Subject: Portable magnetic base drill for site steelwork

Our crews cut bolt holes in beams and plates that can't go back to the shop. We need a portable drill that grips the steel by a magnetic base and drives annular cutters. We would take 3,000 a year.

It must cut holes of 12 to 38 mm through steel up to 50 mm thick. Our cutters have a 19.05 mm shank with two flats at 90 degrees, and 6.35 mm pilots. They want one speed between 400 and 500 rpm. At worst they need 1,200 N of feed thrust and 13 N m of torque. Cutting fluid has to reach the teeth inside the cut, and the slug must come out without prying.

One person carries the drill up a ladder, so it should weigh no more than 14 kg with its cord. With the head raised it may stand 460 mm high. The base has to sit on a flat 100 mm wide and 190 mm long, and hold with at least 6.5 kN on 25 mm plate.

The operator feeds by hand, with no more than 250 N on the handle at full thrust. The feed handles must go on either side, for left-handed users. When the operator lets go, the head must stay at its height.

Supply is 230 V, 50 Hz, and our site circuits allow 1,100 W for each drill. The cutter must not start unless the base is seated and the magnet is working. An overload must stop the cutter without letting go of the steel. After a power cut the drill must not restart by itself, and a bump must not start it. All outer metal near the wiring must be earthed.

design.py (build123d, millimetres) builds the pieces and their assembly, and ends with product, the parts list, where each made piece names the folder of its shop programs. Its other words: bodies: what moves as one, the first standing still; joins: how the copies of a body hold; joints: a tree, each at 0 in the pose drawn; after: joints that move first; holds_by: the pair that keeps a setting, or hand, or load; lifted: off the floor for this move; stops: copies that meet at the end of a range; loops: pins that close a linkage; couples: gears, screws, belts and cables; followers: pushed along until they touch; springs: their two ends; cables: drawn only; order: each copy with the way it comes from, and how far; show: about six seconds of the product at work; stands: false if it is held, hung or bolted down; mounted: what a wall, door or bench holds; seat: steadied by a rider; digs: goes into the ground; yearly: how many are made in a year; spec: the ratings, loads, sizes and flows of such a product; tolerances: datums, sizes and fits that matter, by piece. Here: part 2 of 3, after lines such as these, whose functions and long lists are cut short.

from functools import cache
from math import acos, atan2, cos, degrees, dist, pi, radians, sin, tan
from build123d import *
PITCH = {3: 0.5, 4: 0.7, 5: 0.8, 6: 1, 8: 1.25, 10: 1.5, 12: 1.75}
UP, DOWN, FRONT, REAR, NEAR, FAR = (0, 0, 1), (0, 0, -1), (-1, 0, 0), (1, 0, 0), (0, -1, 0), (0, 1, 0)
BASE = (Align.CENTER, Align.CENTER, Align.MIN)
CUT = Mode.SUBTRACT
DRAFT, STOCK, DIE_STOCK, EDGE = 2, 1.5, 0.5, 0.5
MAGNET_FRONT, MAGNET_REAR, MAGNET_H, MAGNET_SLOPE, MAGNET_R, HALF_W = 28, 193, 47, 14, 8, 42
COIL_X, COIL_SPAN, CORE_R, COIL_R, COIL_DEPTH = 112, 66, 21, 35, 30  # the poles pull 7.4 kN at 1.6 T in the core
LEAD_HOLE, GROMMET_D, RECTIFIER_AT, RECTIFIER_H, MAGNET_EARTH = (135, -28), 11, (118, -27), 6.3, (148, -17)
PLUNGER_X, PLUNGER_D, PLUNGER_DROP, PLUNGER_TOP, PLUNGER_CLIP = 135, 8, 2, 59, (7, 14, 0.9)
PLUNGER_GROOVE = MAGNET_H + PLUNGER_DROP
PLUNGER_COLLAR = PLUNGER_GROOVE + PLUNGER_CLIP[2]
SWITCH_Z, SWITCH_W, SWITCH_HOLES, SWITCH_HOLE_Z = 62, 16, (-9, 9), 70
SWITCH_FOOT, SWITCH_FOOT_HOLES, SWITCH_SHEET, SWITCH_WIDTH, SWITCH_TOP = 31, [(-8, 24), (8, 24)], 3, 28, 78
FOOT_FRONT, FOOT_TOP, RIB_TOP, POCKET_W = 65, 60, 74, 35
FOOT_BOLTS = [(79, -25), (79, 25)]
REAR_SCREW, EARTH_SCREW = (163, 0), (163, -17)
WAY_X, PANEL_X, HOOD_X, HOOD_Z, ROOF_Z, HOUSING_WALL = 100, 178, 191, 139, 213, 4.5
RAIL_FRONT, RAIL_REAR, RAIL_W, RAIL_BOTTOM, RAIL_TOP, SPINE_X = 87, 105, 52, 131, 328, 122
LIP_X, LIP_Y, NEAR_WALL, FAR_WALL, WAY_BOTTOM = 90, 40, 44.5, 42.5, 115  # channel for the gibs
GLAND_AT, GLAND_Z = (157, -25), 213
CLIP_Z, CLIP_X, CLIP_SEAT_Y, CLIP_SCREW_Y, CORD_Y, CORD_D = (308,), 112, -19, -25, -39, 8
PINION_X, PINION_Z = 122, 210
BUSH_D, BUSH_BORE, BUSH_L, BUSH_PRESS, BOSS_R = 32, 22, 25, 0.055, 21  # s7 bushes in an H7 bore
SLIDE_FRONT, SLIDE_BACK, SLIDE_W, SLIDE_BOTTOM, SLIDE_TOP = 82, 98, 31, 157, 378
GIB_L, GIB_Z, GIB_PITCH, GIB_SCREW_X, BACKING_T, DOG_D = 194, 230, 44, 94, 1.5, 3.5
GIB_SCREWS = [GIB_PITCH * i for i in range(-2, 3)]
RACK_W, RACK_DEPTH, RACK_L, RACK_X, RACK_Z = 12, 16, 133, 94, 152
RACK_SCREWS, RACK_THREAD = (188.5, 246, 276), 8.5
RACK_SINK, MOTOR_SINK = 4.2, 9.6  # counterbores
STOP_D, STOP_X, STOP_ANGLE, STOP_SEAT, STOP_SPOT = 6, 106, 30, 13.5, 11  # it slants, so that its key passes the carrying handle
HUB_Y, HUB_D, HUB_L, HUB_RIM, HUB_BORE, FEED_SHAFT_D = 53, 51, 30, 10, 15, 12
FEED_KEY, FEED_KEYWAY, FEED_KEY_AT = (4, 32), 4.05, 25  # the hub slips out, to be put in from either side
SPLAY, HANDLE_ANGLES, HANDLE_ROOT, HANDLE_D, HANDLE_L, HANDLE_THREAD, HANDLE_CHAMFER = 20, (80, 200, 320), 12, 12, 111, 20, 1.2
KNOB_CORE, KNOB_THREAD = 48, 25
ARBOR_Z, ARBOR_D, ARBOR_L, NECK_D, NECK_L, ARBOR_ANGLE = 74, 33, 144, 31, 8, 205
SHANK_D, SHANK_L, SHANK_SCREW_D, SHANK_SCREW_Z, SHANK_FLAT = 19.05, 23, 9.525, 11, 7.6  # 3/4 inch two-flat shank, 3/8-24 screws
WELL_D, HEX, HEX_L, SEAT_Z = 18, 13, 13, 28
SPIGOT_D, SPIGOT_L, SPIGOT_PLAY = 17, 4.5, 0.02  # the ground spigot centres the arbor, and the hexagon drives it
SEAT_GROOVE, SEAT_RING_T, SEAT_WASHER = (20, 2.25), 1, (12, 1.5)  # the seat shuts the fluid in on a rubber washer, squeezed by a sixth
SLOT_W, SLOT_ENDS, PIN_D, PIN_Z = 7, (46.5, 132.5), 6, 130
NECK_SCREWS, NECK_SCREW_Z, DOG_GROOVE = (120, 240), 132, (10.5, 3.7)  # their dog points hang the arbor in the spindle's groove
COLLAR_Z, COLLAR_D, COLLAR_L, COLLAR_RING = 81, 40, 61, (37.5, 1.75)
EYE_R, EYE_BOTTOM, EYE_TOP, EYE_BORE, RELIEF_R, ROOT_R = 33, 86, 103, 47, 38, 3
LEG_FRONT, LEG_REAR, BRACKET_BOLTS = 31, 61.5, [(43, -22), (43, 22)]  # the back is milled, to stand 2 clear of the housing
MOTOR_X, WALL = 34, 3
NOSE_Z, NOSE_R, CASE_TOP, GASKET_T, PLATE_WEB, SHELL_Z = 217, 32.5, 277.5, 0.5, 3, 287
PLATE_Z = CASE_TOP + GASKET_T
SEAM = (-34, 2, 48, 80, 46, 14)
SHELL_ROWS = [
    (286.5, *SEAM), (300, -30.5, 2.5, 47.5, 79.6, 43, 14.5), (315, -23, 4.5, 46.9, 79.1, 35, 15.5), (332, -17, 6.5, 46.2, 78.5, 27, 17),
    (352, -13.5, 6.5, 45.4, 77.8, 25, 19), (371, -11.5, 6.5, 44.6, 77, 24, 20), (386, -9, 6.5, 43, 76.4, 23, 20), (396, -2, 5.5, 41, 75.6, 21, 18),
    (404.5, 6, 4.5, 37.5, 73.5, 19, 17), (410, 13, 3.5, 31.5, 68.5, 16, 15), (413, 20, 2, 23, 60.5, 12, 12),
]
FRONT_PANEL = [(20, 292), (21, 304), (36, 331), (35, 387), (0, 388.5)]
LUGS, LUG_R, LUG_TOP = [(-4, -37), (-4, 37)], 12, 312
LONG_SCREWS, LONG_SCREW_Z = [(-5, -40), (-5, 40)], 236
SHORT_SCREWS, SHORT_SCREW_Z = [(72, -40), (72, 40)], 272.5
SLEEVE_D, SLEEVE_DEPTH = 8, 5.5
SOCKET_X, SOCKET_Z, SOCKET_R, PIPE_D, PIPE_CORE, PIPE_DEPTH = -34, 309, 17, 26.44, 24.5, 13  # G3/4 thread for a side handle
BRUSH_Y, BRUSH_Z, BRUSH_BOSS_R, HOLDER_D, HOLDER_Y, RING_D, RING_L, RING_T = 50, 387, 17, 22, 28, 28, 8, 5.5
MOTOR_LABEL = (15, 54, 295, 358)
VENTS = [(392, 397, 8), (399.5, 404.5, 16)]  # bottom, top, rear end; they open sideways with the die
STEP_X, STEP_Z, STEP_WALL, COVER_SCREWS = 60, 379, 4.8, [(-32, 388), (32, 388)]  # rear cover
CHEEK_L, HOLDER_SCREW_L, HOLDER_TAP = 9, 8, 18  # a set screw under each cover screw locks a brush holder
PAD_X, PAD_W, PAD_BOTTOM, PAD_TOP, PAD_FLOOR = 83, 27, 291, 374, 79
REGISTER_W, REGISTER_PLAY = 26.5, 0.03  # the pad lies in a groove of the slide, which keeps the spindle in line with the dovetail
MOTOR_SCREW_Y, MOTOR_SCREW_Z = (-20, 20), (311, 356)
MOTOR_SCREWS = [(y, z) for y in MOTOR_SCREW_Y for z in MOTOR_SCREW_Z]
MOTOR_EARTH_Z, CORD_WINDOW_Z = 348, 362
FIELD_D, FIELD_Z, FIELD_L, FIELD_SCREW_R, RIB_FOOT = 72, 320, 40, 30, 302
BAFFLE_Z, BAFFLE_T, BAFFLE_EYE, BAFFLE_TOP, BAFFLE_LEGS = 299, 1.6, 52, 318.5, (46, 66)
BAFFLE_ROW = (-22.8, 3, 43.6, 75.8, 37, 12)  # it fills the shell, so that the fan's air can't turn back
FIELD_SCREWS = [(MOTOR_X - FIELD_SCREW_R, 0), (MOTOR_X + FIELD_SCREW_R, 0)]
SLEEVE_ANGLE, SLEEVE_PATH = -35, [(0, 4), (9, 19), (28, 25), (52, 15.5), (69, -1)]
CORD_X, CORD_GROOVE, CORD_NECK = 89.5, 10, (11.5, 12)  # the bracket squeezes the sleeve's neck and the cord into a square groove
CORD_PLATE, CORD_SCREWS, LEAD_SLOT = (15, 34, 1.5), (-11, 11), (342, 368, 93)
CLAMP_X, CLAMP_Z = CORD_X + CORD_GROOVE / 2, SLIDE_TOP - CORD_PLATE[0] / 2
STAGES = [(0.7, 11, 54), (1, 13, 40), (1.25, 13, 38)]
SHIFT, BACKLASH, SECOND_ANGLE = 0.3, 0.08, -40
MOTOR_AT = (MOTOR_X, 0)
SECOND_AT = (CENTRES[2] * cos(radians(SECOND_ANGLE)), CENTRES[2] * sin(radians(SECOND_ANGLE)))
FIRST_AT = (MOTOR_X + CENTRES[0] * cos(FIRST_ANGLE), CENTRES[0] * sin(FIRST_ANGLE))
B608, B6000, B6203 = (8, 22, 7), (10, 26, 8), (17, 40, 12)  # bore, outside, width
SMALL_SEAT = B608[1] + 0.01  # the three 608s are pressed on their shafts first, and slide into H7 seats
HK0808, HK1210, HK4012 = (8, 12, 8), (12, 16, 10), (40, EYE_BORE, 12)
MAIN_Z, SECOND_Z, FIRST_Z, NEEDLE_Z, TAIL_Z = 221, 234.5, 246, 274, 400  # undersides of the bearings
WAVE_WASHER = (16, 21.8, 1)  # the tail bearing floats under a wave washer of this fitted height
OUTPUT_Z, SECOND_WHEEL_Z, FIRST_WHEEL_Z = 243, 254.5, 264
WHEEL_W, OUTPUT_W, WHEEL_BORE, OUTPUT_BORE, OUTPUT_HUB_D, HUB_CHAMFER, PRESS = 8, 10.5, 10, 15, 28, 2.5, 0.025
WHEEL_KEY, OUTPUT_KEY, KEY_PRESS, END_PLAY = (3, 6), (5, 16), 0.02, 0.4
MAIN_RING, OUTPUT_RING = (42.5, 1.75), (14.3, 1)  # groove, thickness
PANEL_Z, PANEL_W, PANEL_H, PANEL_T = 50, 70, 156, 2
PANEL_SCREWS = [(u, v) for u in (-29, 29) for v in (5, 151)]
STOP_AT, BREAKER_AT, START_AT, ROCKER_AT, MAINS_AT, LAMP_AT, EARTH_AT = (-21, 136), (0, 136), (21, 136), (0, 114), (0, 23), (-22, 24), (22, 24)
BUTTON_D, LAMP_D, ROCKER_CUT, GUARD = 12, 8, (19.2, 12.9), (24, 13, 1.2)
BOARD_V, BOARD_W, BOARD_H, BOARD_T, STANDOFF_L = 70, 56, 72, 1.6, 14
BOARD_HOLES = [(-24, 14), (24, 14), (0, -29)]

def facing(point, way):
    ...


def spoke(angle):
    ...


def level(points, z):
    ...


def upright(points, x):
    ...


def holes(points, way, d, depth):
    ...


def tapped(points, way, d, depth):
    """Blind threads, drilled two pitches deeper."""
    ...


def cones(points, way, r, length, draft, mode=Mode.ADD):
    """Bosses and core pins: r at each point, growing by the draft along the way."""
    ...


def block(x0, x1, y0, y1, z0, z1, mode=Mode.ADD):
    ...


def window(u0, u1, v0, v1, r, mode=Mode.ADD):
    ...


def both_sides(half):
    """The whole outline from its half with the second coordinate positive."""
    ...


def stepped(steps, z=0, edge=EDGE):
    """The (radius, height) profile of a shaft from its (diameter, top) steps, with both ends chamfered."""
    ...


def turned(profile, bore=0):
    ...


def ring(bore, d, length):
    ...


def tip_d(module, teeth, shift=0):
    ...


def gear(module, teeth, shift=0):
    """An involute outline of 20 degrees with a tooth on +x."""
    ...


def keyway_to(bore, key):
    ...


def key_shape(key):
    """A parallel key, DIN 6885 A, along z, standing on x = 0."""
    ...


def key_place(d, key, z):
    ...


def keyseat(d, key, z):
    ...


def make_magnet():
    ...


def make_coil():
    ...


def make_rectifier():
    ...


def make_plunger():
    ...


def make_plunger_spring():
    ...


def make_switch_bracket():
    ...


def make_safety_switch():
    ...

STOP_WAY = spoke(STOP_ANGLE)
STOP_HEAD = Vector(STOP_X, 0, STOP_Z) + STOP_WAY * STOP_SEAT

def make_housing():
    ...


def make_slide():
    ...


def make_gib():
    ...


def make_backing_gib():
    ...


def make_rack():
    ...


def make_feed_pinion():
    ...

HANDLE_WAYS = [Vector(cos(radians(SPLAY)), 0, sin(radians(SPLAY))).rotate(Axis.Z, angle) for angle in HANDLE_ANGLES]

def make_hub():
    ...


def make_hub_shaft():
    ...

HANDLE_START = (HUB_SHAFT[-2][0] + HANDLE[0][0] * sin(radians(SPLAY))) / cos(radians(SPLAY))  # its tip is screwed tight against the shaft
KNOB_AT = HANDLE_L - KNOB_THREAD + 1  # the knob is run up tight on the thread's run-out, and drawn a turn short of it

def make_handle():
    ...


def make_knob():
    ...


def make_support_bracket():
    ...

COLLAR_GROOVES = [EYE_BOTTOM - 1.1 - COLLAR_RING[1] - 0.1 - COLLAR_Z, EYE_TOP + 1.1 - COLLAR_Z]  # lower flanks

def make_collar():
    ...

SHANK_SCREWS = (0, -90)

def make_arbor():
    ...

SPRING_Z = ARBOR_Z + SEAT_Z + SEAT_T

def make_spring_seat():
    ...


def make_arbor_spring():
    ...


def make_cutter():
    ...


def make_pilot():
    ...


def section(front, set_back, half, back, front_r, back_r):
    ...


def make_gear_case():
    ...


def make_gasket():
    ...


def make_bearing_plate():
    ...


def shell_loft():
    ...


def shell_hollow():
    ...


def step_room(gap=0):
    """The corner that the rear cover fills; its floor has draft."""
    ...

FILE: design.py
@cache
def shell_outside():
    rim = SHELL_ROWS[0][0]
    with BuildPart() as shell:
        add(Pos(-1.2, 0, 0) * shell_loft())  # raised panel on the front
        with BuildSketch(Plane.YZ.offset(10)) as panel:
            Polygon(*[(y, z) for z, y in both_sides([(z, y) for y, z in FRONT_PANEL])], align=None)
            fillet([v for v in panel.sketch_local.vertices() if v.X and v.Y > 300], 10)
        extrude(amount=-50, mode=Mode.INTERSECT)
        add(shell_loft())
        with Locations(*level(LUGS, rim)):
            add(lug())
        cones([(SOCKET_X, 0, SOCKET_Z)], REAR, SOCKET_R, 30, 5)
        for side in (-1, 1):
            cones([(MOTOR_X, side * BRUSH_Y, BRUSH_Z)], (0, -side, 0), BRUSH_BOSS_R, 26, 12)
        with BuildSketch(Plane.YZ.offset(PAD_X + DIE_STOCK)):
            window(-PAD_W, PAD_W, PAD_BOTTOM, PAD_TOP, 4)
        extrude(amount=-11, taper=-3)
        with BuildSketch(Plane.YZ.offset(PAD_FLOOR)):
            window(-13, 13, PAD_BOTTOM + 4, PAD_TOP - 4, 3)
        extrude(amount=5, taper=-5, mode=CUT)
        add(step_room(), mode=CUT)
        with BuildSketch(Plane.YZ.offset(STEP_X - 6)):
            window(-18, 18, STEP_Z + 5, STEP_Z + 20, 4)
        extrude(amount=7, taper=-5, mode=CUT)
        with BuildSketch(Plane.YZ.offset(PAD_FLOOR - 8.5)):  # the ribs behind the pad are cored between their screws
            for y in MOTOR_SCREW_Y:
                window(y - 2.2, y + 2.2, MOTOR_SCREW_Z[0] + 6, MOTOR_SCREW_Z[1] - 6, 2)
                window(y - 2.2, y + 2.2, MOTOR_SCREW_Z[1] + 6, PAD_TOP - 2.5, 2)
        extrude(amount=14, taper=-3, mode=CUT)
        cones(upright(MOTOR_SCREWS, PAD_X + 1), FRONT, 2.2, 12, -DRAFT, CUT)
        cones([(PAD_FLOOR - 8, 0, CORD_WINDOW_Z)], REAR, 4.5, 10, 3, CUT)
        cones([(SOCKET_X, 0, SOCKET_Z)], REAR, PIPE_CORE / 2 - 0.4, PIPE_DEPTH + 3, -3, CUT)
        for side in (-1, 1):
            cones([(MOTOR_X, side * BRUSH_Y, BRUSH_Z)], (0, -side, 0), RING_D / 2 - 0.5, RING_L - DIE_STOCK, -3, CUT)
            cones([(MOTOR_X, side * BRUSH_Y, BRUSH_Z)], (0, -side, 0), HOLDER_D / 2 - 0.2, BRUSH_Y - HOLDER_Y + 5, -1.2, CUT)
            with BuildSketch(Plane((0, side * (SEAM[2] - 1.2), rim), (1, 0, 0), (0, side, 0.04))):
                window(*MOTOR_LABEL[:2], *sorted(-side * (z - rim) for z in MOTOR_LABEL[2:]), 3)
            extrude(amount=5, taper=-5, mode=CUT)
            with BuildSketch(Plane.XZ.offset(side * 4)):  # air inlets
                for bottom, top, end in VENTS:
                    window(-20, end, bottom + 0.8, top - 0.8, 1)
            extrude(amount=side * 45, taper=-1.2, mode=CUT)
    return shell.part


def lug():
    with BuildPart() as boss:
        cones([(0, 0, 0)], UP, LUG_R, LUG_TOP - SHELL_Z, -DRAFT)
        fillet(boss.edges().sort_by(Axis.Z)[-1], 4)
    return boss.part


@cache
def shell_room():
    rim, seat = SHELL_Z - 5, FIELD_Z + FIELD_L - DIE_STOCK
    with BuildPart() as room:
        add(shell_hollow())
        for points, r in ((LONG_SCREWS, 5.5), (SHORT_SCREWS, 4.3)):  # screw bosses
            with BuildSketch(Plane.XY.offset(rim)), Locations(*points):
                RegularPolygon(r, 8, major_radius=False, rotation=22.5)
            extrude(amount=110, taper=-0.8, mode=CUT)
        cones(level(FIELD_SCREWS, seat), UP, 3.5, 55, 0.8, CUT)
        cones([(*MOTOR_AT, TAIL_Z)], UP, B608[1] / 2 + WALL, 12, 3, CUT)
        with BuildSketch(Plane.XY.offset(RIB_FOOT)):  # ribs that centre the field; the rear pair takes the slide's screws
            for y in (-12, 12):
                window(-30, 0.4, y - 1.5, y + 1.5, 1)
            for y0, y1 in ((-55, -FIELD_D / 2 + 0.3), (FIELD_D / 2 - 0.3, 55)):
                window(MOTOR_X - 1.5, MOTOR_X + 1.5, y0, y1, 1)
            for y in MOTOR_SCREW_Y:
                window(66.5, 85, y - 5.5, y + 5.5, 2)
        extrude(amount=105, taper=-0.8, mode=CUT)
        with BuildSketch(Plane.XY.offset(BRUSH_Z - 14)):  # seats of the brush holders: a ring, and two cheeks further in
            for y0, y1 in ((-55, -HOLDER_Y), (HOLDER_Y, 55)):
                window(MOTOR_X - 14, MOTOR_X + 14.8, y0, y1, 1.5)
            window(MOTOR_X - 9.5, MOTOR_X + 9.5, -HOLDER_Y - CHEEK_L, HOLDER_Y + CHEEK_L, 2, CUT)
        extrude(amount=45, taper=-0.8, mode=CUT)
        with BuildSketch(Plane.XY.offset(STEP_Z - 3.5)):
            window(STEP_X - STEP_WALL, 90, -55, 55, 2)
        extrude(amount=45, taper=-0.8, mode=CUT)
        with BuildPart(mode=CUT):  # the wall round the handle's socket
            with BuildSketch(Plane.XY.offset(SOCKET_Z - SOCKET_R + 1)):
                window(-40, SOCKET_X + PIPE_DEPTH + 6.5, -15, 15, 4)
            extrude(amount=70, taper=-1)
            with BuildSketch(Plane.YZ), Locations((0, SOCKET_Z - SOCKET_R + 1)):
                Polygon((-7, -0.5), (7, -0.5), (20, 12.5), (20, 80), (-20, 80), (-20, 12.5), align=None)
            extrude(amount=-45, mode=Mode.INTERSECT)
        cones([(*MOTOR_AT, TAIL_Z - 1)], UP, B608[1] / 2 - 0.4, B608[2] + 1, -3)
        cones([(*MOTOR_AT, TAIL_Z + B608[2] - 1)], UP, 7.5, 2.5, -3)
        cones(level(LONG_SCREWS, rim), UP, SLEEVE_D / 2 - 0.3, SHELL_Z + SLEEVE_DEPTH - DIE_STOCK - rim, -1.5)
        cones(level(LONG_SCREWS, rim), UP, 2.05, 24, -0.8)
        cones(level(SHORT_SCREWS, rim), UP, 2, 19, -0.8)
    return room.part


def make_motor_shell():
    with BuildPart() as shell:
        add(shell_outside())
        add(shell_room(), mode=CUT)
        block(-50, PAD_X, -60, 60, SHELL_Z, 420, Mode.INTERSECT)
        holes([(*MOTOR_AT, FIELD_Z + FIELD_L)], DOWN, FIELD_D, 80)
        holes([(*MOTOR_AT, TAIL_Z + B608[2] + WAVE_WASHER[2])], DOWN, SMALL_SEAT, 10)
        tapped(level(FIELD_SCREWS, FIELD_Z + FIELD_L), UP, 4, 10)
        tapped(level(LONG_SCREWS, SHELL_Z), UP, 5, 19.5)
        tapped(level(SHORT_SCREWS, SHELL_Z), UP, 5, 11.5)
        holes(level(LONG_SCREWS, SHELL_Z), UP, SLEEVE_D, SLEEVE_DEPTH)
        tapped(upright(MOTOR_SCREWS, PAD_X), FRONT, 6, 10.5)
        holes([(PAD_FLOOR, 0, MOTOR_EARTH_Z)], FRONT, 4, 7)
        holes([(PAD_FLOOR, 0, CORD_WINDOW_Z)], FRONT, GROMMET_D, 6)
        holes(upright(COVER_SCREWS, STEP_X), FRONT, 4, HOLDER_TAP)
        holes([(SOCKET_X, 0, SOCKET_Z)], REAR, PIPE_D, PIPE_DEPTH)
        holes([(SOCKET_X, 0, SOCKET_Z)], REAR, PIPE_CORE, PIPE_DEPTH + 3.5)
        for side in (-1, 1):
            block(SLIDE_FRONT - 0.5, PAD_X, side * (REGISTER_W - REGISTER_PLAY), side * 60, SHELL_Z, 420, CUT)
            holes([(MOTOR_X, side * BRUSH_Y, BRUSH_Z)], (0, -side, 0), RING_D, RING_L)
            holes([(MOTOR_X, side * BRUSH_Y, BRUSH_Z)], (0, -side, 0), HOLDER_D, BRUSH_Y - HOLDER_Y + 5)
    return shell.part


COVER_SEAT = 3


@cache
def cover_outside():
    with BuildPart() as cover:
        add(shell_loft())
        add(step_room(0.3), mode=Mode.INTERSECT)
        cones(upright(COVER_SCREWS, STEP_X + COVER_SEAT), REAR, 4.5, 20, DRAFT, CUT)
        cones(upright(COVER_SCREWS, STEP_X - 1), REAR, 2.2, 5, 1, CUT)
    return cover.part


@cache
def cover_room():
    with BuildPart() as room:
        add(shell_hollow())
        block(STEP_X - 5, 90, -60, 60, STEP_Z - 5, 420, Mode.INTERSECT)
        cones(upright(COVER_SCREWS, STEP_X - 6), REAR, 6.5, 30, DRAFT, CUT)
    return room.part


def make_rear_cover():
    with BuildPart() as cover:
        add(cover_outside())
        add(cover_room(), mode=CUT)
    return cover.part


def make_brush_ring():
    """The brush holder's flange shuts it in; its rim leaves room for the gate's stub."""
    return turned([(RING_D / 2 - 0.65, 0), (RING_D / 2 - 0.55, 3), (RING_D / 2 - 0.65, RING_T)], HOLDER_D + 0.3)


def make_baffle():
    """It stands on the bearing plate, and the shell's ribs keep it down."""
    r, step, top = FIELD_D / 2 - 0.4, RIB_FOOT - 0.3 - BAFFLE_Z, BAFFLE_TOP - BAFFLE_Z
    with BuildPart() as baffle:
        with BuildSketch():
            add(section(*BAFFLE_ROW))
            window(-40, SOCKET_X + PIPE_DEPTH + 7.5, -16.2, 16.2, 2, CUT)
            for points, notch in ((LONG_SCREWS, 7), (SHORT_SCREWS, 6.5)):
                with Locations(*points):
                    Circle(notch, mode=CUT)
            with Locations(MOTOR_AT):
                Circle(BAFFLE_EYE / 2, mode=CUT)
        extrude(amount=BAFFLE_T, dir=UP)
        with BuildSketch(Plane.XZ):  # skirt, with a shoulder under the ribs
            Polygon((r - 1.8, 0), (r + 1.6, 0), (r + 1.5, step), (r, step), (r - 0.3, top), (r - 1.5, top), align=None)
        add(Pos(*MOTOR_AT) * revolve(axis=Axis.Z, mode=Mode.PRIVATE))
        legs = [(MOTOR_X + i * BAFFLE_LEGS[0] / 2, j * BAFFLE_LEGS[1] / 2, 0) for i in (-1, 1) for j in (-1, 1)]
        cones(legs, DOWN, 1.6, BAFFLE_Z - (PLATE_Z + PLATE_WEB - DIE_STOCK), -1)
    return baffle.part


# Gear train

SHOULDER_Z = NEEDLE_Z - 1 - END_PLAY


def countershaft_profile(stage, foot, wheel_z):
    """Lower journal, shoulder, pinion, wheel's seat and upper journal, from the lower bearing's underside."""
    tip = tip_d(*STAGES[stage][:2], SHIFT)
    steps = [(B608[0], foot + B608[2]), (11, foot + B608[2] + 1), (tip, wheel_z), (WHEEL_BORE + PRESS, SHOULDER_Z), (HK0808[0], NEEDLE_Z + HK0808[2])]
    return stepped([(d, z - foot) for d, z in steps], 0.3)


def countershaft(stage, foot, wheel_z):
    profile = countershaft_profile(stage, foot, wheel_z)
    with BuildPart() as shaft:
        add(turned([(min(r, 5.5), z) for r, z in profile if r <= 5.5 or z == wheel_z - foot]))
        extrude(Pos(0, 0, B608[2] + 1) * gear(*STAGES[stage][:2], SHIFT), wheel_z - foot - B608[2] - 1, dir=UP)
        keyseat(WHEEL_BORE, WHEEL_KEY, wheel_z - foot + WHEEL_W / 2)
    return shaft.part


def make_first_shaft():
    return countershaft(1, FIRST_Z, FIRST_WHEEL_Z)


def make_second_shaft():
    return countershaft(2, SECOND_Z, SECOND_WHEEL_Z)

def wheel(stage, width, bore, key, hub=0):
    module, _, teeth = STAGES[stage]
    with BuildPart() as piece:
        extrude(gear(module, teeth, -SHIFT), width, dir=UP)
        if hub:
            with Locations((0, 0, -hub)):
                Cylinder(OUTPUT_HUB_D / 2, hub, align=BASE)
            chamfer(piece.edges().sort_by(Axis.Z)[0], HUB_CHAMFER)  # it bears on the inner ring only
        holes([(0, 0, -hub)], UP, bore, width + hub)
        chamfer(piece.edges().filter_by(GeomType.CIRCLE).group_by(SortBy.RADIUS)[0], EDGE)
        block(0, keyway_to(bore, key), -key[0] / 2, key[0] / 2, -hub, width, CUT)
    return piece.part


OUTPUT_HUB = OUTPUT_Z - MAIN_Z - B6203[2]


def make_first_wheel():
    return wheel(0, WHEEL_W, WHEEL_BORE, WHEEL_KEY)


def make_second_wheel():
    return wheel(1, WHEEL_W, WHEEL_BORE, WHEEL_KEY)


def make_output_wheel():
    return wheel(2, OUTPUT_W, OUTPUT_BORE, OUTPUT_KEY, OUTPUT_HUB)


SPINDLE_Z = ARBOR_Z + ARBOR_L
SPINDLE_STEPS = [
    (15.5, SPINDLE_Z - SPIGOT_L), (SPIGOT_D - SPIGOT_PLAY, SPINDLE_Z), (23, MAIN_Z),
    (B6203[0], MAIN_Z + B6203[2] - 0.5), (OUTPUT_BORE + PRESS, OUTPUT_Z + OUTPUT_W + 4),
    (14, NEEDLE_Z - 1), (HK1210[0], NEEDLE_Z + HK1210[2] - 0.5),  # this shoulder keeps the drawn cup in its seat
]
SPINDLE = stepped([(d, z - SPINDLE_Z) for d, z in SPINDLE_STEPS], -SPIGOT_L - HEX_L)
DOG_GROOVE_Z = NECK_SCREW_Z - ARBOR_L - DOG_GROOVE[1] / 2

OUTPUT_KEY_Z, OUTPUT_RING_Z = 243.5 - SPINDLE_Z, OUTPUT_Z + OUTPUT_W - SPINDLE_Z


def make_spindle():
    with BuildPart() as spindle:
        add(turned(SPINDLE))
        with BuildSketch(Plane.XY.offset(-SPIGOT_L)):
            Circle(HEX)
            RegularPolygon(HEX / 2, 6, major_radius=False, rotation=30, mode=CUT)
        extrude(amount=-HEX_L, mode=CUT)
        add(Pos(0, 0, DOG_GROOVE_Z) * ring(DOG_GROOVE[0], 20, DOG_GROOVE[1]), mode=CUT)
        keyseat(OUTPUT_BORE, OUTPUT_KEY, OUTPUT_KEY_Z)
        add(Pos(0, 0, OUTPUT_RING_Z) * ring(OUTPUT_RING[0], 20, OUTPUT_RING[1] + 0.1), mode=CUT)
    return spindle.part


# Bought motor set


def make_armature():
    steps = [(6, NEEDLE_Z - 1), (B6000[0], PLATE_Z + B6000[2]), (14, 289), (68, 290.5), (14, 306), (42, FIELD_Z), (46, FIELD_Z + FIELD_L), (42, 372), (20, 378), (26, 395), (11, TAIL_Z), (B608[0], TAIL_Z + B608[2])]
    with BuildPart() as armature:
        add(turned(stepped(steps, FIRST_WHEEL_Z - 0.5, 0.3)))
        extrude(Pos(0, 0, FIRST_WHEEL_Z - 0.5) * gear(*STAGES[0][:2], SHIFT), NEEDLE_Z - FIRST_WHEEL_Z - 0.5, dir=UP)
        with Locations((0, 0, 290.5)), PolarLocations(25, 15):  # fan blades
            Box(17, 1.2, 7, align=BASE)
    return armature.part


def make_field():
    with BuildPart() as field:
        with BuildSketch():  # the coils' end turns
            Circle(32.5)
            Rectangle(38, FIELD_D, mode=Mode.INTERSECT)
        extrude(amount=FIELD_L + 11)
        extrude(field.faces().sort_by(Axis.Z)[0], 11)
        Cylinder(FIELD_D / 2 - 0.02, FIELD_L, align=BASE)
        holes([(0, 0, -11)], UP, 47, FIELD_L + 22)
        holes([(x - MOTOR_X, y, 0) for x, y in FIELD_SCREWS], UP, 4.5, FIELD_L)
    return field.part


def make_brush_holder():
    flange = BRUSH_Y - RING_L + RING_T
    with BuildPart() as holder:
        add(turned([(8, 15), (8, HOLDER_Y - 3), (HOLDER_D / 2 + 0.045, HOLDER_Y - 3), (HOLDER_D / 2 + 0.045, flange), (12.3, flange), (12.3, BRUSH_Y - 1.5)]))
        block(-3.3, 3.3, -5.1, 5.1, 0, BRUSH_Y, CUT)
        holes([(0, 0, BRUSH_Y - 8)], UP, 18, 8)
    return holder.part


def make_brush():
    with BuildPart() as brush:
        block(-3.2, 3.2, -5, 5, 13, 29)
        add(Pos(0, 0, 29) * ring(4.8, 6, BRUSH_Y - 8 - 29))  # its spring, as fitted
    return brush.part


def make_brush_cap():
    with BuildPart() as cap:
        add(turned(stepped([(18, 5), (9, 6.5)])))
        block(-5, 5, -0.6, 0.6, 4.5, 7, CUT)
    return cap.part


# Cord


def make_cord_bracket():
    width, length, thickness = CORD_PLATE
    with BuildPart() as bracket:
        with BuildSketch():
            RectangleRounded(width, length, 3)
            with Locations(*[(0, y) for y in CORD_SCREWS]):
                Circle(2.25, mode=CUT)
        extrude(amount=thickness)
    return bracket.part


SLEEVE = Pos(CORD_X, 0, SLIDE_TOP) * Rot(0, 0, SLEEVE_ANGLE)


def sleeve_line():
    with BuildLine(Plane.XZ, mode=Mode.PRIVATE) as line:
        Spline(SLEEVE_PATH, tangents=[(0, 1), (0.6, -0.8)])
    return line.line.edge()


def make_cord_sleeve():
    """It bends with the cord: as the head sinks, the two rise into one arch between slide and clip."""
    neck, length = CORD_NECK
    with BuildPart() as sleeve:
        add(turned([(neck / 2, -length), (neck / 2, SLEEVE_PATH[0][1])], CORD_D))
        with BuildSketch(Plane.XY.offset(SLEEVE_PATH[0][1])):
            Circle(6.3)
            Circle(CORD_D / 2 + 0.1, mode=CUT)
        sweep(path=sleeve_line())
    return sleeve.part


def make_cord_clip():
    with BuildPart() as clip:
        with Locations((7, CORD_Y - CLIP_SCREW_Y)):
            Cylinder(6.5, 16)
            Cylinder(7, 6)
        block(0, 1.6, CORD_Y - CLIP_SCREW_Y, 5, -5, 5)
        holes([(7, CORD_Y - CLIP_SCREW_Y, -8)], UP, CORD_D, 16)
        holes([(0, 0, 0)], REAR, 5.3, 2)
    return clip.part


def make_grommet():
    return turned([(GROMMET_D / 2 + 0.2, -5), (GROMMET_D / 2 + 0.2, 0), (7, 0), (7, 1.5)], 7)


def make_gland():
    with BuildPart() as gland:
        add(turned([(8, -8), (8, 0), (7.6, 0), (7.6, 5.5), (10.6, 5.5), (10.6, 19), (10, 21), (7.6, 25)]))
        with BuildSketch():
            RegularPolygon(9.5, 6, major_radius=False)
        extrude(amount=3.5)
        holes([(0, 0, -8)], UP, CORD_D, 33)
    return gland.part


def make_plug():
    with BuildPart() as plug:
        add(turned([(6, 0), (8, 18), (18, 28), (18, 48)]))
        cones([(-9.5, 0, 48), (9.5, 0, 48)], UP, 2.4, 19, -0.5)
    return plug.part


# Control panel

STANDOFFS = [(-u, BOARD_V + v) for u, v in BOARD_HOLES]
PANEL_HOLES = [([*PANEL_SCREWS, EARTH_AT], 4.5), ([STOP_AT, BREAKER_AT, START_AT], BUTTON_D + 0.3), ([MAINS_AT], 16.3), ([LAMP_AT], LAMP_D + 0.3), (STANDOFFS, 4.2)]


def faceplate_face():
    with BuildSketch() as plate:
        window(-PANEL_W / 2, PANEL_W / 2, 0, PANEL_H, 4)
        for points, d in PANEL_HOLES:
            with Locations(*points):
                Circle(d / 2, mode=CUT)
        with Locations(ROCKER_AT):
            Rectangle(*ROCKER_CUT, mode=CUT)
    return plate.face()


def make_faceplate():
    with BuildPart() as plate:
        extrude(faceplate_face(), PANEL_T)
    return plate.part


def make_board():
    with BuildPart() as board:
        with BuildSketch():
            Rectangle(BOARD_W, BOARD_H)
            with Locations(*BOARD_HOLES):
                Circle(1.6, mode=CUT)
        extrude(amount=BOARD_T)
    return board.part


START_GUARD = stepped([GUARD[:2]], edge=0.3)


def make_start_guard():
    d, height, wall = GUARD
    with BuildPart() as guard:
        add(turned(START_GUARD, BUTTON_D + 0.3))
        holes([(0, 0, wall)], UP, d - 2 * wall, height)
    return guard.part


def panel_switch(width, depth):
    with BuildPart() as switch:
        block(-width / 2, width / 2, -8, 8, -depth, 0)
        add(turned([(BUTTON_D / 2, 0), (BUTTON_D / 2, 8), (4.5, 8), (4.5, 12.5)]))
    return switch.part


def make_rocker():
    with BuildPart() as rocker:
        block(-9.5, 9.5, -6.35, 6.35, -11, 0)
        block(-3.9, 3.9, -2.4, 2.4, -17.1, -11)
        block(-10.5, 10.5, -7.5, 7.5, 0, 2)
        with BuildSketch(Plane.XZ):
            Polygon((-8.3, 2), (8.3, 2), (8.3, 5.1), (-8.3, 3), align=None)
        extrude(amount=5, both=True)
    return rocker.part


def make_lamp():
    """An LED behind a lens, in a holder that insulates it from the faceplate."""
    return turned([(3.4, -16), (3.4, -10), (LAMP_D / 2, -10), (LAMP_D / 2, 0), (5.5, 0), (5.5, 1.5), (3, 2), (2, 3.5)])


# Standard parts

HEADS = {"ISO4762": {4: (7, 4), 5: (8.5, 5), 6: (10, 6)}, "ISO7380": {4: (7.6, 2.2), 5: (9.5, 2.75)}, "ISO7045": {3: (5.6, 2.4), 4: (8, 3.1)}, "ISO4017": {6: (10, 4), 10: (16, 6.4)}}
LOCKS = {4: (4.1, 7.6, 0.9), 5: (5.1, 9.2, 1.2), 6: (6.1, 11.8, 1.6), 10: (10.2, 18.1, 2.2)}  # DIN 127, as flattened: bore, outside, thickness
CAP_LOCKS = {4: (4.1, 7, 1.2), 6: (6.1, 9.9, 1.6)}  # DIN 7980
BRACKET_WASHER, TERMINAL = (10.5, 20, 2), (4.3, 9, 0.8)


def hex_socket(z, across, depth):
    with BuildSketch(Plane.XY.offset(z), mode=Mode.PRIVATE) as socket:
        RegularPolygon(across / 2, 6, major_radius=False)
    extrude(socket.sketch, -depth, mode=CUT)


@cache
def screw(standard, d, length):
    head, height = HEADS[standard][d]
    with BuildPart() as piece:
        add(turned([(d / 2 - 0.4, -length), (d / 2, 0.4 - length), (d / 2, 0)]))
        if standard == "ISO4017":
            with BuildSketch():
                RegularPolygon(head / 2, 6, major_radius=False)
            extrude(amount=height)
        else:
            Cylinder(head / 2, height, align=BASE)
            fillet(piece.edges().sort_by(Axis.Z)[-1], 0.4 if standard == "ISO4762" else 0.65 * height)
            hex_socket(height, 0.8 * d if standard == "ISO4762" else 0.6 * d, height / 2)
    return piece.part


def set_screw(d, length, dog=0):
    with BuildPart() as piece:
        add(turned([(DOG_D / 2, -length), (DOG_D / 2, dog - length), (d / 2, dog - length), (d / 2, 0)] if dog else [(d / 2 - 0.6, -length), (d / 2, 0.6 - length), (d / 2, 0)]))
        hex_socket(0, d / 2, 3)
    return piece.part


def nut(d, across, height):
    with BuildPart() as piece:
        with BuildSketch():
            RegularPolygon(across / 2, 6, major_radius=False)
            Circle(d / 2, mode=CUT)
        extrude(amount=height)
    return piece.part


def circlip(bore, d, thickness):
    with BuildPart() as clip:
        add(ring(bore, d, thickness))
        block(0, d, -1.5, 1.5, 0, thickness, CUT)
    return clip.part


def races(bore, d, width):
    middle = bore + 0.32 * (d - bore)
    return ring(bore, middle, width), ring(middle + 0.6, d, width)


def needle(bore, d, width):
    """A drawn cup is oversize until it is pressed in."""
    return ring(bore + 0.04, d + 0.02, width)


def meshing(driver, driver_at, stage, at):
    """The angle at which a stage's wheel meets its pinion, which stands at the angle driver."""
    _, pinion, teeth = STAGES[stage]
    line = degrees(atan2(at[1] - driver_at[1], at[0] - driver_at[0]))
    return line + 180 - 180 / teeth + (line - driver) * pinion / teeth


def driving(follower, driver_at, stage, at):
    """The angle of a stage's pinion for a wheel that stands at the angle follower."""
    return (meshing(0, driver_at, stage, at) - follower) * STAGES[stage][2] / STAGES[stage][1]


SECOND_TURN = driving(ARBOR_ANGLE, SECOND_AT, 2, (0, 0))
FIRST_TURN = driving(SECOND_TURN, FIRST_AT, 1, SECOND_AT)
MOTOR_TURN = driving(FIRST_TURN, MOTOR_AT, 0, FIRST_AT)
PANEL = Plane((PANEL_X, 0, PANEL_Z), FAR, REAR).location
BOARD = PANEL * Pos(0, BOARD_V, PANEL_T - STANDOFF_L) * Rot(0, 180, 0)
PLUG_AT = (300, 165, 18)

if __name__ == "__main__":
    feed = Plane((PINION_X, 0, PINION_Z), REAR, NEAR).location
    hub = feed * Pos(0, 0, HUB_Y)
    spokes = [hub * facing(Vector(0, 0, HANDLE_ROOT) + way * HANDLE_START, way) for way in HANDLE_WAYS]
    arbor = Pos(0, 0, ARBOR_Z) * Rot(0, 0, ARBOR_ANGLE)
    spindle = Pos(0, 0, SPINDLE_Z) * Rot(0, 0, ARBOR_ANGLE)
    first, second = Pos(*FIRST_AT) * Rot(0, 0, FIRST_TURN), Pos(*SECOND_AT) * Rot(0, 0, SECOND_TURN)
    brushes = [Plane((MOTOR_X, 0, BRUSH_Z), REAR, way).location for way in (NEAR, FAR)]
    small_seats = [Pos(*FIRST_AT, FIRST_Z), Pos(*SECOND_AT, SECOND_Z), Pos(*MOTOR_AT, TAIL_Z)]
    small, front, main = races(*B608), races(*B6000), races(*B6203)
    lock = {d: ring(*size) for d, size in LOCKS.items()}
    earths = [Pos(*EARTH_SCREW, FOOT_TOP), facing((PAD_FLOOR, 0, MOTOR_EARTH_Z), REAR), Pos(*MAGNET_EARTH, MAGNET_H), PANEL * facing((*EARTH_AT, 0), DOWN)]
    earth_tops = [place * Pos(0, 0, TERMINAL[2] + LOCKS[4][2]) for place in earths]  # housing, motor shell, magnet and faceplate each have their own
    rack_seats = [facing((SLIDE_FRONT + sunk, 0, z), FRONT) for z, sunk in zip(RACK_SCREWS, (0, RACK_SINK, RACK_SINK))]
    motor_seats = [facing(at, REAR) for at in upright(MOTOR_SCREWS, SLIDE_BACK - MOTOR_SINK)]
    field_seats = [facing(at, DOWN) for at in level(FIELD_SCREWS, FIELD_Z)]
    gib, handle, knob, clip, gland, grommet = make_gib(), make_handle(), make_knob(), make_cord_clip(), make_gland(), make_grommet()
    holder, brush, cap, brush_ring, wheel_key = make_brush_holder(), make_brush(), make_brush_cap(), make_brush_ring(), key_shape(WHEEL_KEY)
    dog_screw, holder_screw, shank_screw = set_screw(5, 10, 2.5), set_screw(4, HOLDER_SCREW_L), set_screw(SHANK_SCREW_D, 8)
    switch_seats = [facing((PLUNGER_X + x, SWITCH_W / 2 + SWITCH_SHEET, SWITCH_HOLE_Z), FAR) for x in SWITCH_HOLES]
    clamp = Plane((CLAMP_X, 0, CLAMP_Z), UP, REAR).location
    assembly = Compound(children=[
        Pos() * make_magnet(),  # Magnet body-1
        Pos(COIL_X, 0, 1) * make_coil(),  # Magnet coil-1
        Pos(*RECTIFIER_AT, MAGNET_H) * make_rectifier(),  # Rectifier-1
        Pos(*RECTIFIER_AT, MAGNET_H + RECTIFIER_H) * screw("ISO7045", 3, 12),  # Rectifier screw-1
        Pos(PLUNGER_X, 0, 0) * make_plunger(),  # Plunger-1
        Pos(PLUNGER_X, 0, PLUNGER_GROOVE) * circlip(*PLUNGER_CLIP),  # Plunger clip-1
        Pos(PLUNGER_X, 0, PLUNGER_COLLAR) * make_plunger_spring(),  # Plunger spring-1
        Pos(PLUNGER_X, 0, MAGNET_H) * make_switch_bracket(),  # Switch bracket-1
        Pos(PLUNGER_X, 0, SWITCH_Z) * make_safety_switch(),  # Safety switch-1
        Pos(PLUNGER_X, 0, PLUNGER_TOP) * turned(stepped([(4, SWITCH_Z - PLUNGER_TOP + 4)])),  # Safety switch button-1
        *[facing((PLUNGER_X + x, -SWITCH_W / 2, SWITCH_HOLE_Z), NEAR) * screw("ISO7045", 3, 25) for x in SWITCH_HOLES],  # Switch screw
        *[place * ring(3.2, 7, 0.5) for place in switch_seats],  # Switch washer
        *[place * Pos(0, 0, 0.5) * nut(3, 5.5, 4) for place in switch_seats],  # Switch nut
        *[Pos(PLUNGER_X + x, y, MAGNET_H + SWITCH_SHEET) * screw("ISO7380", 5, 10) for x, y in SWITCH_FOOT_HOLES],  # Switch bracket screw
        Pos() * make_housing(),  # Housing-1
        *[Pos(*at, FOOT_TOP) * lock[6] for at in [*FOOT_BOLTS, REAR_SCREW]],  # Foot washer
        *[Pos(*at, FOOT_TOP + LOCKS[6][2]) * screw("ISO4017", 6, 25) for at in FOOT_BOLTS],  # Foot bolt
        Pos(*REAR_SCREW, FOOT_TOP + LOCKS[6][2]) * screw("ISO4762", 6, 25),  # Foot screw-1
        *[place * ring(*TERMINAL) for place in earths],  # Earth terminal
        *[place * Pos(0, 0, TERMINAL[2]) * lock[4] for place in earths],  # Earth lock washer
        *[place * screw("ISO7380", 4, 8) for place in [*earth_tops[:3], PANEL * Pos(*EARTH_AT, PANEL_T)]],  # Earth screw
        earth_tops[3] * nut(4, 7, 3.2),  # Earth nut-1
        *[feed * Pos(0, 0, z) * ring(BUSH_BORE, BUSH_D + BUSH_PRESS, BUSH_L) for z in (RAIL_W - BUSH_L, -RAIL_W)],  # Bushing
        feed * make_feed_pinion(),  # Feed pinion-1
        hub * make_hub(),  # Hub-1
        hub * make_hub_shaft(),  # Hub shaft-1
        hub * key_place(FEED_SHAFT_D, FEED_KEY, -FEED_KEY_AT) * key_shape(FEED_KEY),  # Hub key-1
        feed * Pos(0, 0, -HUB_Y - 3) * ring(6.4, 17, 3),  # Hub washer-1
        facing((PINION_X, HUB_Y + 3, PINION_Z), FAR) * turned(stepped([(6, 0), (12, 10), (24, 15)], -16)),  # Retaining knob-1
        *[place * handle for place in spokes],  # Handle
        *[place * Pos(0, 0, KNOB_AT) * knob for place in spokes],  # Knob
        *[Pos(0, 0, GIB_Z) * Rot(turn, 0, 0) * gib for turn in (180, 0)],  # Gib
        Plane((GIB_SCREW_X, -FAR_WALL, GIB_Z), DOWN, NEAR).location * make_backing_gib(),  # Backing gib-1
        *[facing((GIB_SCREW_X, -FAR_WALL - BACKING_T - 7.5, GIB_Z + z), NEAR) * dog_screw for z in GIB_SCREWS],  # Gib screw
        facing((GIB_SCREW_X, RAIL_W, GIB_Z), NEAR) * ring(2, DOG_D, 12),  # Gib pin-1

        facing(STOP_HEAD, STOP_WAY) * ring(*CAP_LOCKS[STOP_D]),  # Stop washer-1
        facing(STOP_HEAD, STOP_WAY) * Pos(0, 0, CAP_LOCKS[STOP_D][2]) * screw("ISO4762", STOP_D, 20),  # Stop screw-1
        Pos() * make_slide(),  # Slide-1
        Pos(RACK_X, 0, RACK_Z) * make_rack(),  # Rack-1
        *[place * lock[5] for place in rack_seats],  # Rack washer
        rack_seats[0] * Pos(0, 0, LOCKS[5][2]) * screw("ISO4762", 5, 20),  # Rack screw-1
        *[place * Pos(0, 0, LOCKS[5][2]) * screw("ISO7380", 5, 16) for place in rack_seats[1:]],  # Rack button screw
        *[place * ring(*CAP_LOCKS[6]) for place in motor_seats],  # Motor lock washer
        *[place * Pos(0, 0, CAP_LOCKS[6][2]) * screw("ISO4762", 6, 16) for place in motor_seats],  # Motor screw
        Pos() * make_motor_shell(),  # Motor shell-1
        *[place * grommet for place in (facing((PAD_FLOOR, 0, CORD_WINDOW_Z), REAR), Pos(*LEAD_HOLE, MAGNET_H))],  # Lead grommet
        Pos() * make_rear_cover(),  # Rear cover-1

        *[facing(at, REAR) * screw("ISO7045", 4, 8) for at in upright(COVER_SCREWS, STEP_X + COVER_SEAT)],  # Cover screw
        Pos(*MOTOR_AT, FIELD_Z) * make_field(),  # Field-1
        Pos(0, 0, BAFFLE_Z) * make_baffle(),  # Fan baffle-1
        *[place * ring(*CAP_LOCKS[4]) for place in field_seats],  # Field lock washer
        *[place * Pos(0, 0, CAP_LOCKS[4][2]) * screw("ISO4762", 4, 50) for place in field_seats],  # Field screw
        Pos(*MOTOR_AT) * Rot(0, 0, MOTOR_TURN) * make_armature(),  # Armature-1
        *[place * holder for place in brushes],  # Brush holder
        *[facing(at, REAR) * holder_screw for at in upright(COVER_SCREWS, MOTOR_X + HOLDER_D / 2 + HOLDER_SCREW_L + 0.04)],  # Holder screw
        *[place * brush for place in brushes],  # Carbon brush
        *[place * Pos(0, 0, BRUSH_Y - 8) * cap for place in brushes],  # Brush cap
        *[place * Pos(0, 0, BRUSH_Y - RING_L) * brush_ring for place in brushes],  # Brush ring
        Pos() * make_bearing_plate(),  # Bearing plate-1
        Pos(0, 0, CASE_TOP) * make_gasket(),  # Gasket-1
        Pos() * make_gear_case(),  # Gear case-1
        *[Pos(*at, CASE_TOP - 5.25) * ring(6.5, SLEEVE_D, 20) for at in LONG_SCREWS],  # Dowel sleeve
        *[facing(at, DOWN) * lock[5] for at in level(LONG_SCREWS, LONG_SCREW_Z) + level(SHORT_SCREWS, SHORT_SCREW_Z)],  # Case washer
        *[facing(at, DOWN) * screw("ISO4762", 5, 70) for at in level(LONG_SCREWS, LONG_SCREW_Z - LOCKS[5][2])],  # Long case screw
        *[facing(at, DOWN) * screw("ISO4762", 5, 25) for at in level(SHORT_SCREWS, SHORT_SCREW_Z - LOCKS[5][2])],  # Short case screw
        *[place * small[0] for place in small_seats],  # Small bearing inner ring
        *[place * small[1] for place in small_seats],  # Small bearing outer ring
        Pos(*MOTOR_AT, TAIL_Z + B608[2]) * ring(*WAVE_WASHER),  # Wave washer-1
        Pos(*MOTOR_AT, PLATE_Z) * front[0],  # Fan bearing inner ring-1
        Pos(*MOTOR_AT, PLATE_Z) * front[1],  # Fan bearing outer ring-1
        Pos(0, 0, MAIN_Z) * main[0],  # Main bearing inner ring-1
        Pos(0, 0, MAIN_Z) * main[1],  # Main bearing outer ring-1
        Pos(0, 0, MAIN_Z - MAIN_RING[1]) * circlip(35, *MAIN_RING),  # Main bearing circlip-1
        *[Pos(*at, NEEDLE_Z) * needle(*HK0808) for at in (FIRST_AT, SECOND_AT)],  # Countershaft needle bearing
        *[Pos(*at, SHOULDER_Z) * ring(8.1, 14, 1) for at in (FIRST_AT, SECOND_AT)],  # Countershaft washer
        Pos(0, 0, NEEDLE_Z) * needle(*HK1210),  # Spindle needle bearing-1
        first * Pos(0, 0, FIRST_Z) * make_first_shaft(),  # First shaft-1
        first * Pos(0, 0, FIRST_WHEEL_Z) * make_first_wheel(),  # First wheel-1
        second * Pos(0, 0, SECOND_Z) * make_second_shaft(),  # Second shaft-1
        second * Pos(0, 0, SECOND_WHEEL_Z) * make_second_wheel(),  # Second wheel-1
        *[place * key_place(WHEEL_BORE, WHEEL_KEY, z + WHEEL_W / 2) * wheel_key for place, z in ((first, FIRST_WHEEL_Z), (second, SECOND_WHEEL_Z))],  # Wheel key
        spindle * make_spindle(),  # Spindle-1
        spindle * Pos(0, 0, OUTPUT_Z - SPINDLE_Z) * make_output_wheel(),  # Output wheel-1
        spindle * key_place(OUTPUT_BORE, OUTPUT_KEY, OUTPUT_KEY_Z) * key_shape(OUTPUT_KEY),  # Output key-1
        spindle * Pos(0, 0, OUTPUT_RING_Z) * circlip(OUTPUT_RING[0], 18.7, OUTPUT_RING[1]),  # Output circlip-1
        arbor * make_arbor(),  # Arbor-1
        *[arbor * facing(spoke(angle) * (DOG_GROOVE[0] / 2 + 10) + (0, 0, NECK_SCREW_Z), spoke(angle)) * dog_screw for angle in NECK_SCREWS],  # Arbor set screw
        *[arbor * facing(spoke(angle) * (SHANK_FLAT + 8) + (0, 0, SHANK_SCREW_Z), spoke(angle)) * shank_screw for angle in SHANK_SCREWS],  # Cutter set screw
        arbor * Pos(0, 0, SEAT_Z - SEAT_GROOVE[1]) * circlip(15.5, SEAT_GROOVE[0], SEAT_RING_T),  # Seat ring-1
        arbor * Pos(0, 0, SEAT_Z - SEAT_GROOVE[1] + SEAT_RING_T) * ring(SEAT_WASHER[0], SEAT_GROOVE[0], SEAT_WASHER[1]),  # Seat washer-1
        arbor * Pos(0, 0, SEAT_Z) * make_spring_seat(),  # Spring seat-1
        Pos(0, 0, SPRING_Z) * make_arbor_spring(),  # Arbor spring-1
        arbor * make_cutter(),  # Cutter-1
        arbor * Pos(0, 0, SHANK_L) * make_pilot(),  # Pilot-1
        Pos() * make_support_bracket(),  # Support bracket-1
        *[Pos(*at, EYE_TOP) * ring(*BRACKET_WASHER) for at in BRACKET_BOLTS],  # Bracket washer
        *[Pos(*at, EYE_TOP + BRACKET_WASHER[2]) * lock[10] for at in BRACKET_BOLTS],  # Bracket lock washer
        *[Pos(*at, EYE_TOP + BRACKET_WASHER[2] + LOCKS[10][2]) * screw("ISO4017", 10, 75) for at in BRACKET_BOLTS],  # Bracket bolt
        Pos(0, 0, (EYE_BOTTOM + EYE_TOP - HK4012[2]) / 2) * needle(*HK4012),  # Collar needle bearing-1
        *[Pos(0, 0, z) * ring(40.1, 60, 1) for z in (EYE_BOTTOM - 1.05, EYE_TOP)],  # Thrust washer
        arbor * Pos(0, 0, COLLAR_Z - ARBOR_Z) * make_collar(),  # Ejector collar-1
        *[Pos(0, 0, COLLAR_Z + z + 0.05) * circlip(COLLAR_RING[0], 46.5, COLLAR_RING[1]) for z in COLLAR_GROOVES],  # Collar circlip
        arbor * facing((-COLLAR_D / 2, 0, PIN_Z - ARBOR_Z), REAR) * ring(3.6, PIN_D, COLLAR_D),  # Ejector pin-1
        SLEEVE * make_cord_sleeve(),  # Cord sleeve-1
        clamp * make_cord_bracket(),  # Cord bracket-1
        *[clamp * Pos(0, y, CORD_PLATE[2]) * lock[4] for y in CORD_SCREWS],  # Cord bracket washer
        *[clamp * Pos(0, y, CORD_PLATE[2] + LOCKS[4][2]) * screw("ISO7380", 4, 10) for y in CORD_SCREWS],  # Cord bracket screw
        *[Pos(CLIP_X, CLIP_SCREW_Y, z) * clip for z in CLIP_Z],  # Cord clip
        *[facing((CLIP_X + 1.6, CLIP_SCREW_Y, z), REAR) * screw("ISO7380", 5, 10) for z in CLIP_Z],  # Cord clip screw
        *[place * gland for place in (Pos(*GLAND_AT, GLAND_Z), PANEL * Pos(*MAINS_AT, PANEL_T))],  # Cable gland
        PANEL * Pos(*MAINS_AT, -5) * nut(16, 22, 5),  # Gland nut-1
        PANEL * make_faceplate(),  # Faceplate-1
        *[PANEL * Pos(*at, PANEL_T) * ring(4.3, 8, 0.5) for at in PANEL_SCREWS],  # Panel lock washer
        *[PANEL * Pos(*at, PANEL_T + 0.5) * screw("ISO7380", 4, 10) for at in PANEL_SCREWS],  # Panel screw
        PANEL * Pos(*STOP_AT) * panel_switch(15, 22),  # Stop switch-1
        PANEL * Pos(*START_AT) * panel_switch(15, 22),  # Start switch-1
        PANEL * Pos(*BREAKER_AT) * panel_switch(14, 28),  # Breaker-1
        PANEL * Pos(*START_AT, PANEL_T) * make_start_guard(),  # Start guard-1
        *[PANEL * Pos(*at, PANEL_T + lift) * nut(BUTTON_D, 14, 3) for at, lift in ((STOP_AT, 0), (START_AT, GUARD[2]), (BREAKER_AT, 0))],  # Panel nut
        PANEL * Pos(*ROCKER_AT, PANEL_T) * make_rocker(),  # Magnet switch-1
        PANEL * Pos(*LAMP_AT, PANEL_T) * make_lamp(),  # Safety lamp-1
        PANEL * Pos(*LAMP_AT, -3) * nut(LAMP_D, 11, 3),  # Lamp nut-1
        *[PANEL * Pos(*at, PANEL_T - STANDOFF_L) * ring(3, 4.2, STANDOFF_L) for at in STANDOFFS],  # Standoff
        BOARD * make_board(),  # Control board-1
        *[BOARD * Pos(*at, BOARD_T) * screw("ISO7045", 3, 6) for at in BOARD_HOLES],  # Board screw
        facing(PLUG_AT, (1, 1, 0)) * make_plug(),  # Mains plug-1
    ])


def made(name, material, finish, **more):
    return {name: {"folder": name.lower().replace(" ", "_"), "material": material, "finish": finish, **more}}


def unit(name, bought, finish, material=None, **more):
    return {name: {"bought": bought, "finish": finish, **({"material": material} if material else {}), **more}}


def male(d, pitch, start, end):
    return [{"male": True, "d": d, "pitch": pitch, "from": start, "to": end}]


def female(d, pitch, start, end):
    return [{"male": False, "d": d, "pitch": pitch, "from": start, "to": end}]


def copies(name, count):
    return [f"{name}-{i + 1}" for i in range(count)]


def one(*names):
    return [f"{name}-1" for name in names]


def put(names, way=None, travel=40, **more):
    return {"put": names, **({"from": way, "travel": travel} if way else {}), **more}


def route(*points, body="frame"):
    ways = [Vector(b) - Vector(a) for a, b in zip([points[0], *points[:-1]], [*points[1:], points[-1]])]
    return [[body, point, way.normalized()] for point, way in zip(points, ways)]


def cable(finish, *routes, d=2):
    return {"d": d, "finish": finish, "through": [stop for stops in routes for stop in stops]}


def wire(finish, *points, d=2, body="frame"):
    return cable(finish, route(*points, body=body), d=d)


def on_panel(at, depth, du=0, dv=0):
    return (PANEL_X - depth, at[0] + du, PANEL_Z + at[1] + dv)


TURNING, ALLOY, CASE_STEEL, DIE_CAST, NYLON = "free-cutting steel 11SMnPb30", "alloy steel 42CrMo4", "case-hardening steel 16MnCr5", "aluminium A380", "PA6-GF30 V0"
STANDARD = {
    "Switch screw": "ISO7045 M3x25", "Switch washer": "ISO7089 M3", "Switch nut": "ISO10511 M3",
    "Switch bracket screw": "ISO7380 M5x10", "Plunger clip": "DIN6799 7", "Rectifier screw": "ISO7045 M3x12",
    "Foot bolt": "ISO4017 M6x25", "Foot screw": "ISO4762 M6x25", "Earth screw": "ISO7380 M4x8", "Earth nut": "ISO4032 M4",
    "Rack screw": "ISO4762 M5x20", "Rack button screw": "ISO7380 M5x16",
    "Stop screw": "ISO4762 M6x20", "Motor screw": "ISO4762 M6x16", "Field screw": "ISO4762 M4x50",
    "Long case screw": "ISO4762 M5x70", "Short case screw": "ISO4762 M5x25",
    **{f"{name} bearing {side} ring": f"BEARING {size}" for name, size in (("Small", 608), ("Main", 6203), ("Fan", 6000)) for side in ("inner", "outer")},  # greased and sealed: 2RS in the gear case, 2RZ on the armature
    "Bracket washer": "ISO7089 M10", "Bracket bolt": "ISO4017 M10x75",
    "Cord bracket screw": "ISO7380 M4x10", "Cord clip screw": "ISO7380 M5x10",
    "Panel screw": "ISO7380 M4x10", "Standoff": "STANDOFF M3x14", "Board screw": "ISO7045 M3x6",
}
LOCK_WASHERS = {
    "Foot washer": "127 M6", "Rack washer": "127 M5", "Case washer": "127 M5", "Cord bracket washer": "127 M4", "Bracket lock washer": "127 M10",
    "Earth lock washer": "127 M4", "Field lock washer": "7980 M4", "Motor lock washer": "7980 M6", "Stop washer": "7980 M6",
}
BUTTON_THREAD = male(BUTTON_D, 0.75, (0, 0, 0), (0, 0, 8))
PIECES = {
    **made("Magnet body", "mild steel S235", "black paint"),
    **made("Plunger", "brass C360", "brass"),  # steel would stick in the magnet's core
    **made("Plunger spring", "spring steel", "steel"),
    **made("Switch bracket", "steel DC01", "zinc steel"),
    **made("Housing", "aluminium A356", "light grey paint"),
    **made("Feed pinion", "steel C45", "steel"),
    **made("Hub", "aluminium 6061-T6", "aluminium", threads=[female(HANDLE_D, PITCH[HANDLE_D], way * 8 + (0, 0, HANDLE_ROOT), way * 23 + (0, 0, HANDLE_ROOT))[0] for way in HANDLE_WAYS]),
    **made("Hub shaft", ALLOY, "steel"),
    **made("Handle", ALLOY, "zinc steel", threads=male(HANDLE_D, PITCH[HANDLE_D], (0, 0, 0), (0, 0, HANDLE_THREAD)) + male(HANDLE_D, PITCH[HANDLE_D], (0, 0, HANDLE_L), (0, 0, HANDLE_L - KNOB_THREAD))),
    **made("Knob", "bakelite", "black plastic", threads=female(HANDLE_D, PITCH[HANDLE_D], (0, 0, 0), (0, 0, KNOB_THREAD + 2))),
    **made("Gib", "brass C360", "brass"),
    **made("Backing gib", "steel DC01", "blackened steel"),
    **made("Slide", "aluminium 6061-T6", "aluminium"),
    **made("Rack", "steel C45", "steel"),
    **made("Motor shell", DIE_CAST, "light grey paint"),
    **made("Bearing plate", DIE_CAST, "aluminium"),
    **made("Gear case", DIE_CAST, "light grey paint"),
    **made("Gasket", "card", "grey card"),  # oil-proof fibre jointing, drawn as the case screws squeeze it
    **made("Rear cover", NYLON, "light grey plastic"),
    **made("Fan baffle", NYLON, "black plastic"),
    **made("Brush ring", NYLON, "black plastic"),
    **made("First shaft", CASE_STEEL, "steel"),
    **made("First wheel", CASE_STEEL, "steel"),
    **made("Second shaft", CASE_STEEL, "steel"),
    **made("Second wheel", CASE_STEEL, "steel"),
    **made("Spindle", CASE_STEEL, "steel"),
    **made("Output wheel", CASE_STEEL, "steel"),
    **made("Arbor", ALLOY, "steel"),
    **made("Spring seat", TURNING, "zinc steel"),
    **made("Arbor spring", "spring steel", "steel"),
    **made("Ejector collar", CASE_STEEL, "steel"),
    **made("Support bracket", "aluminium A356", "light grey paint"),
    **made("Cord bracket", "steel DC01", "zinc steel"),
    **made("Faceplate", "aluminium 5052-H32", "aluminium"),
    **made("Start guard", "aluminium 6061-T6", "aluminium"),
    **made("Control board", "FR4", "green plastic"),
    **{name: {"bought": bought} for name, bought in STANDARD.items()},
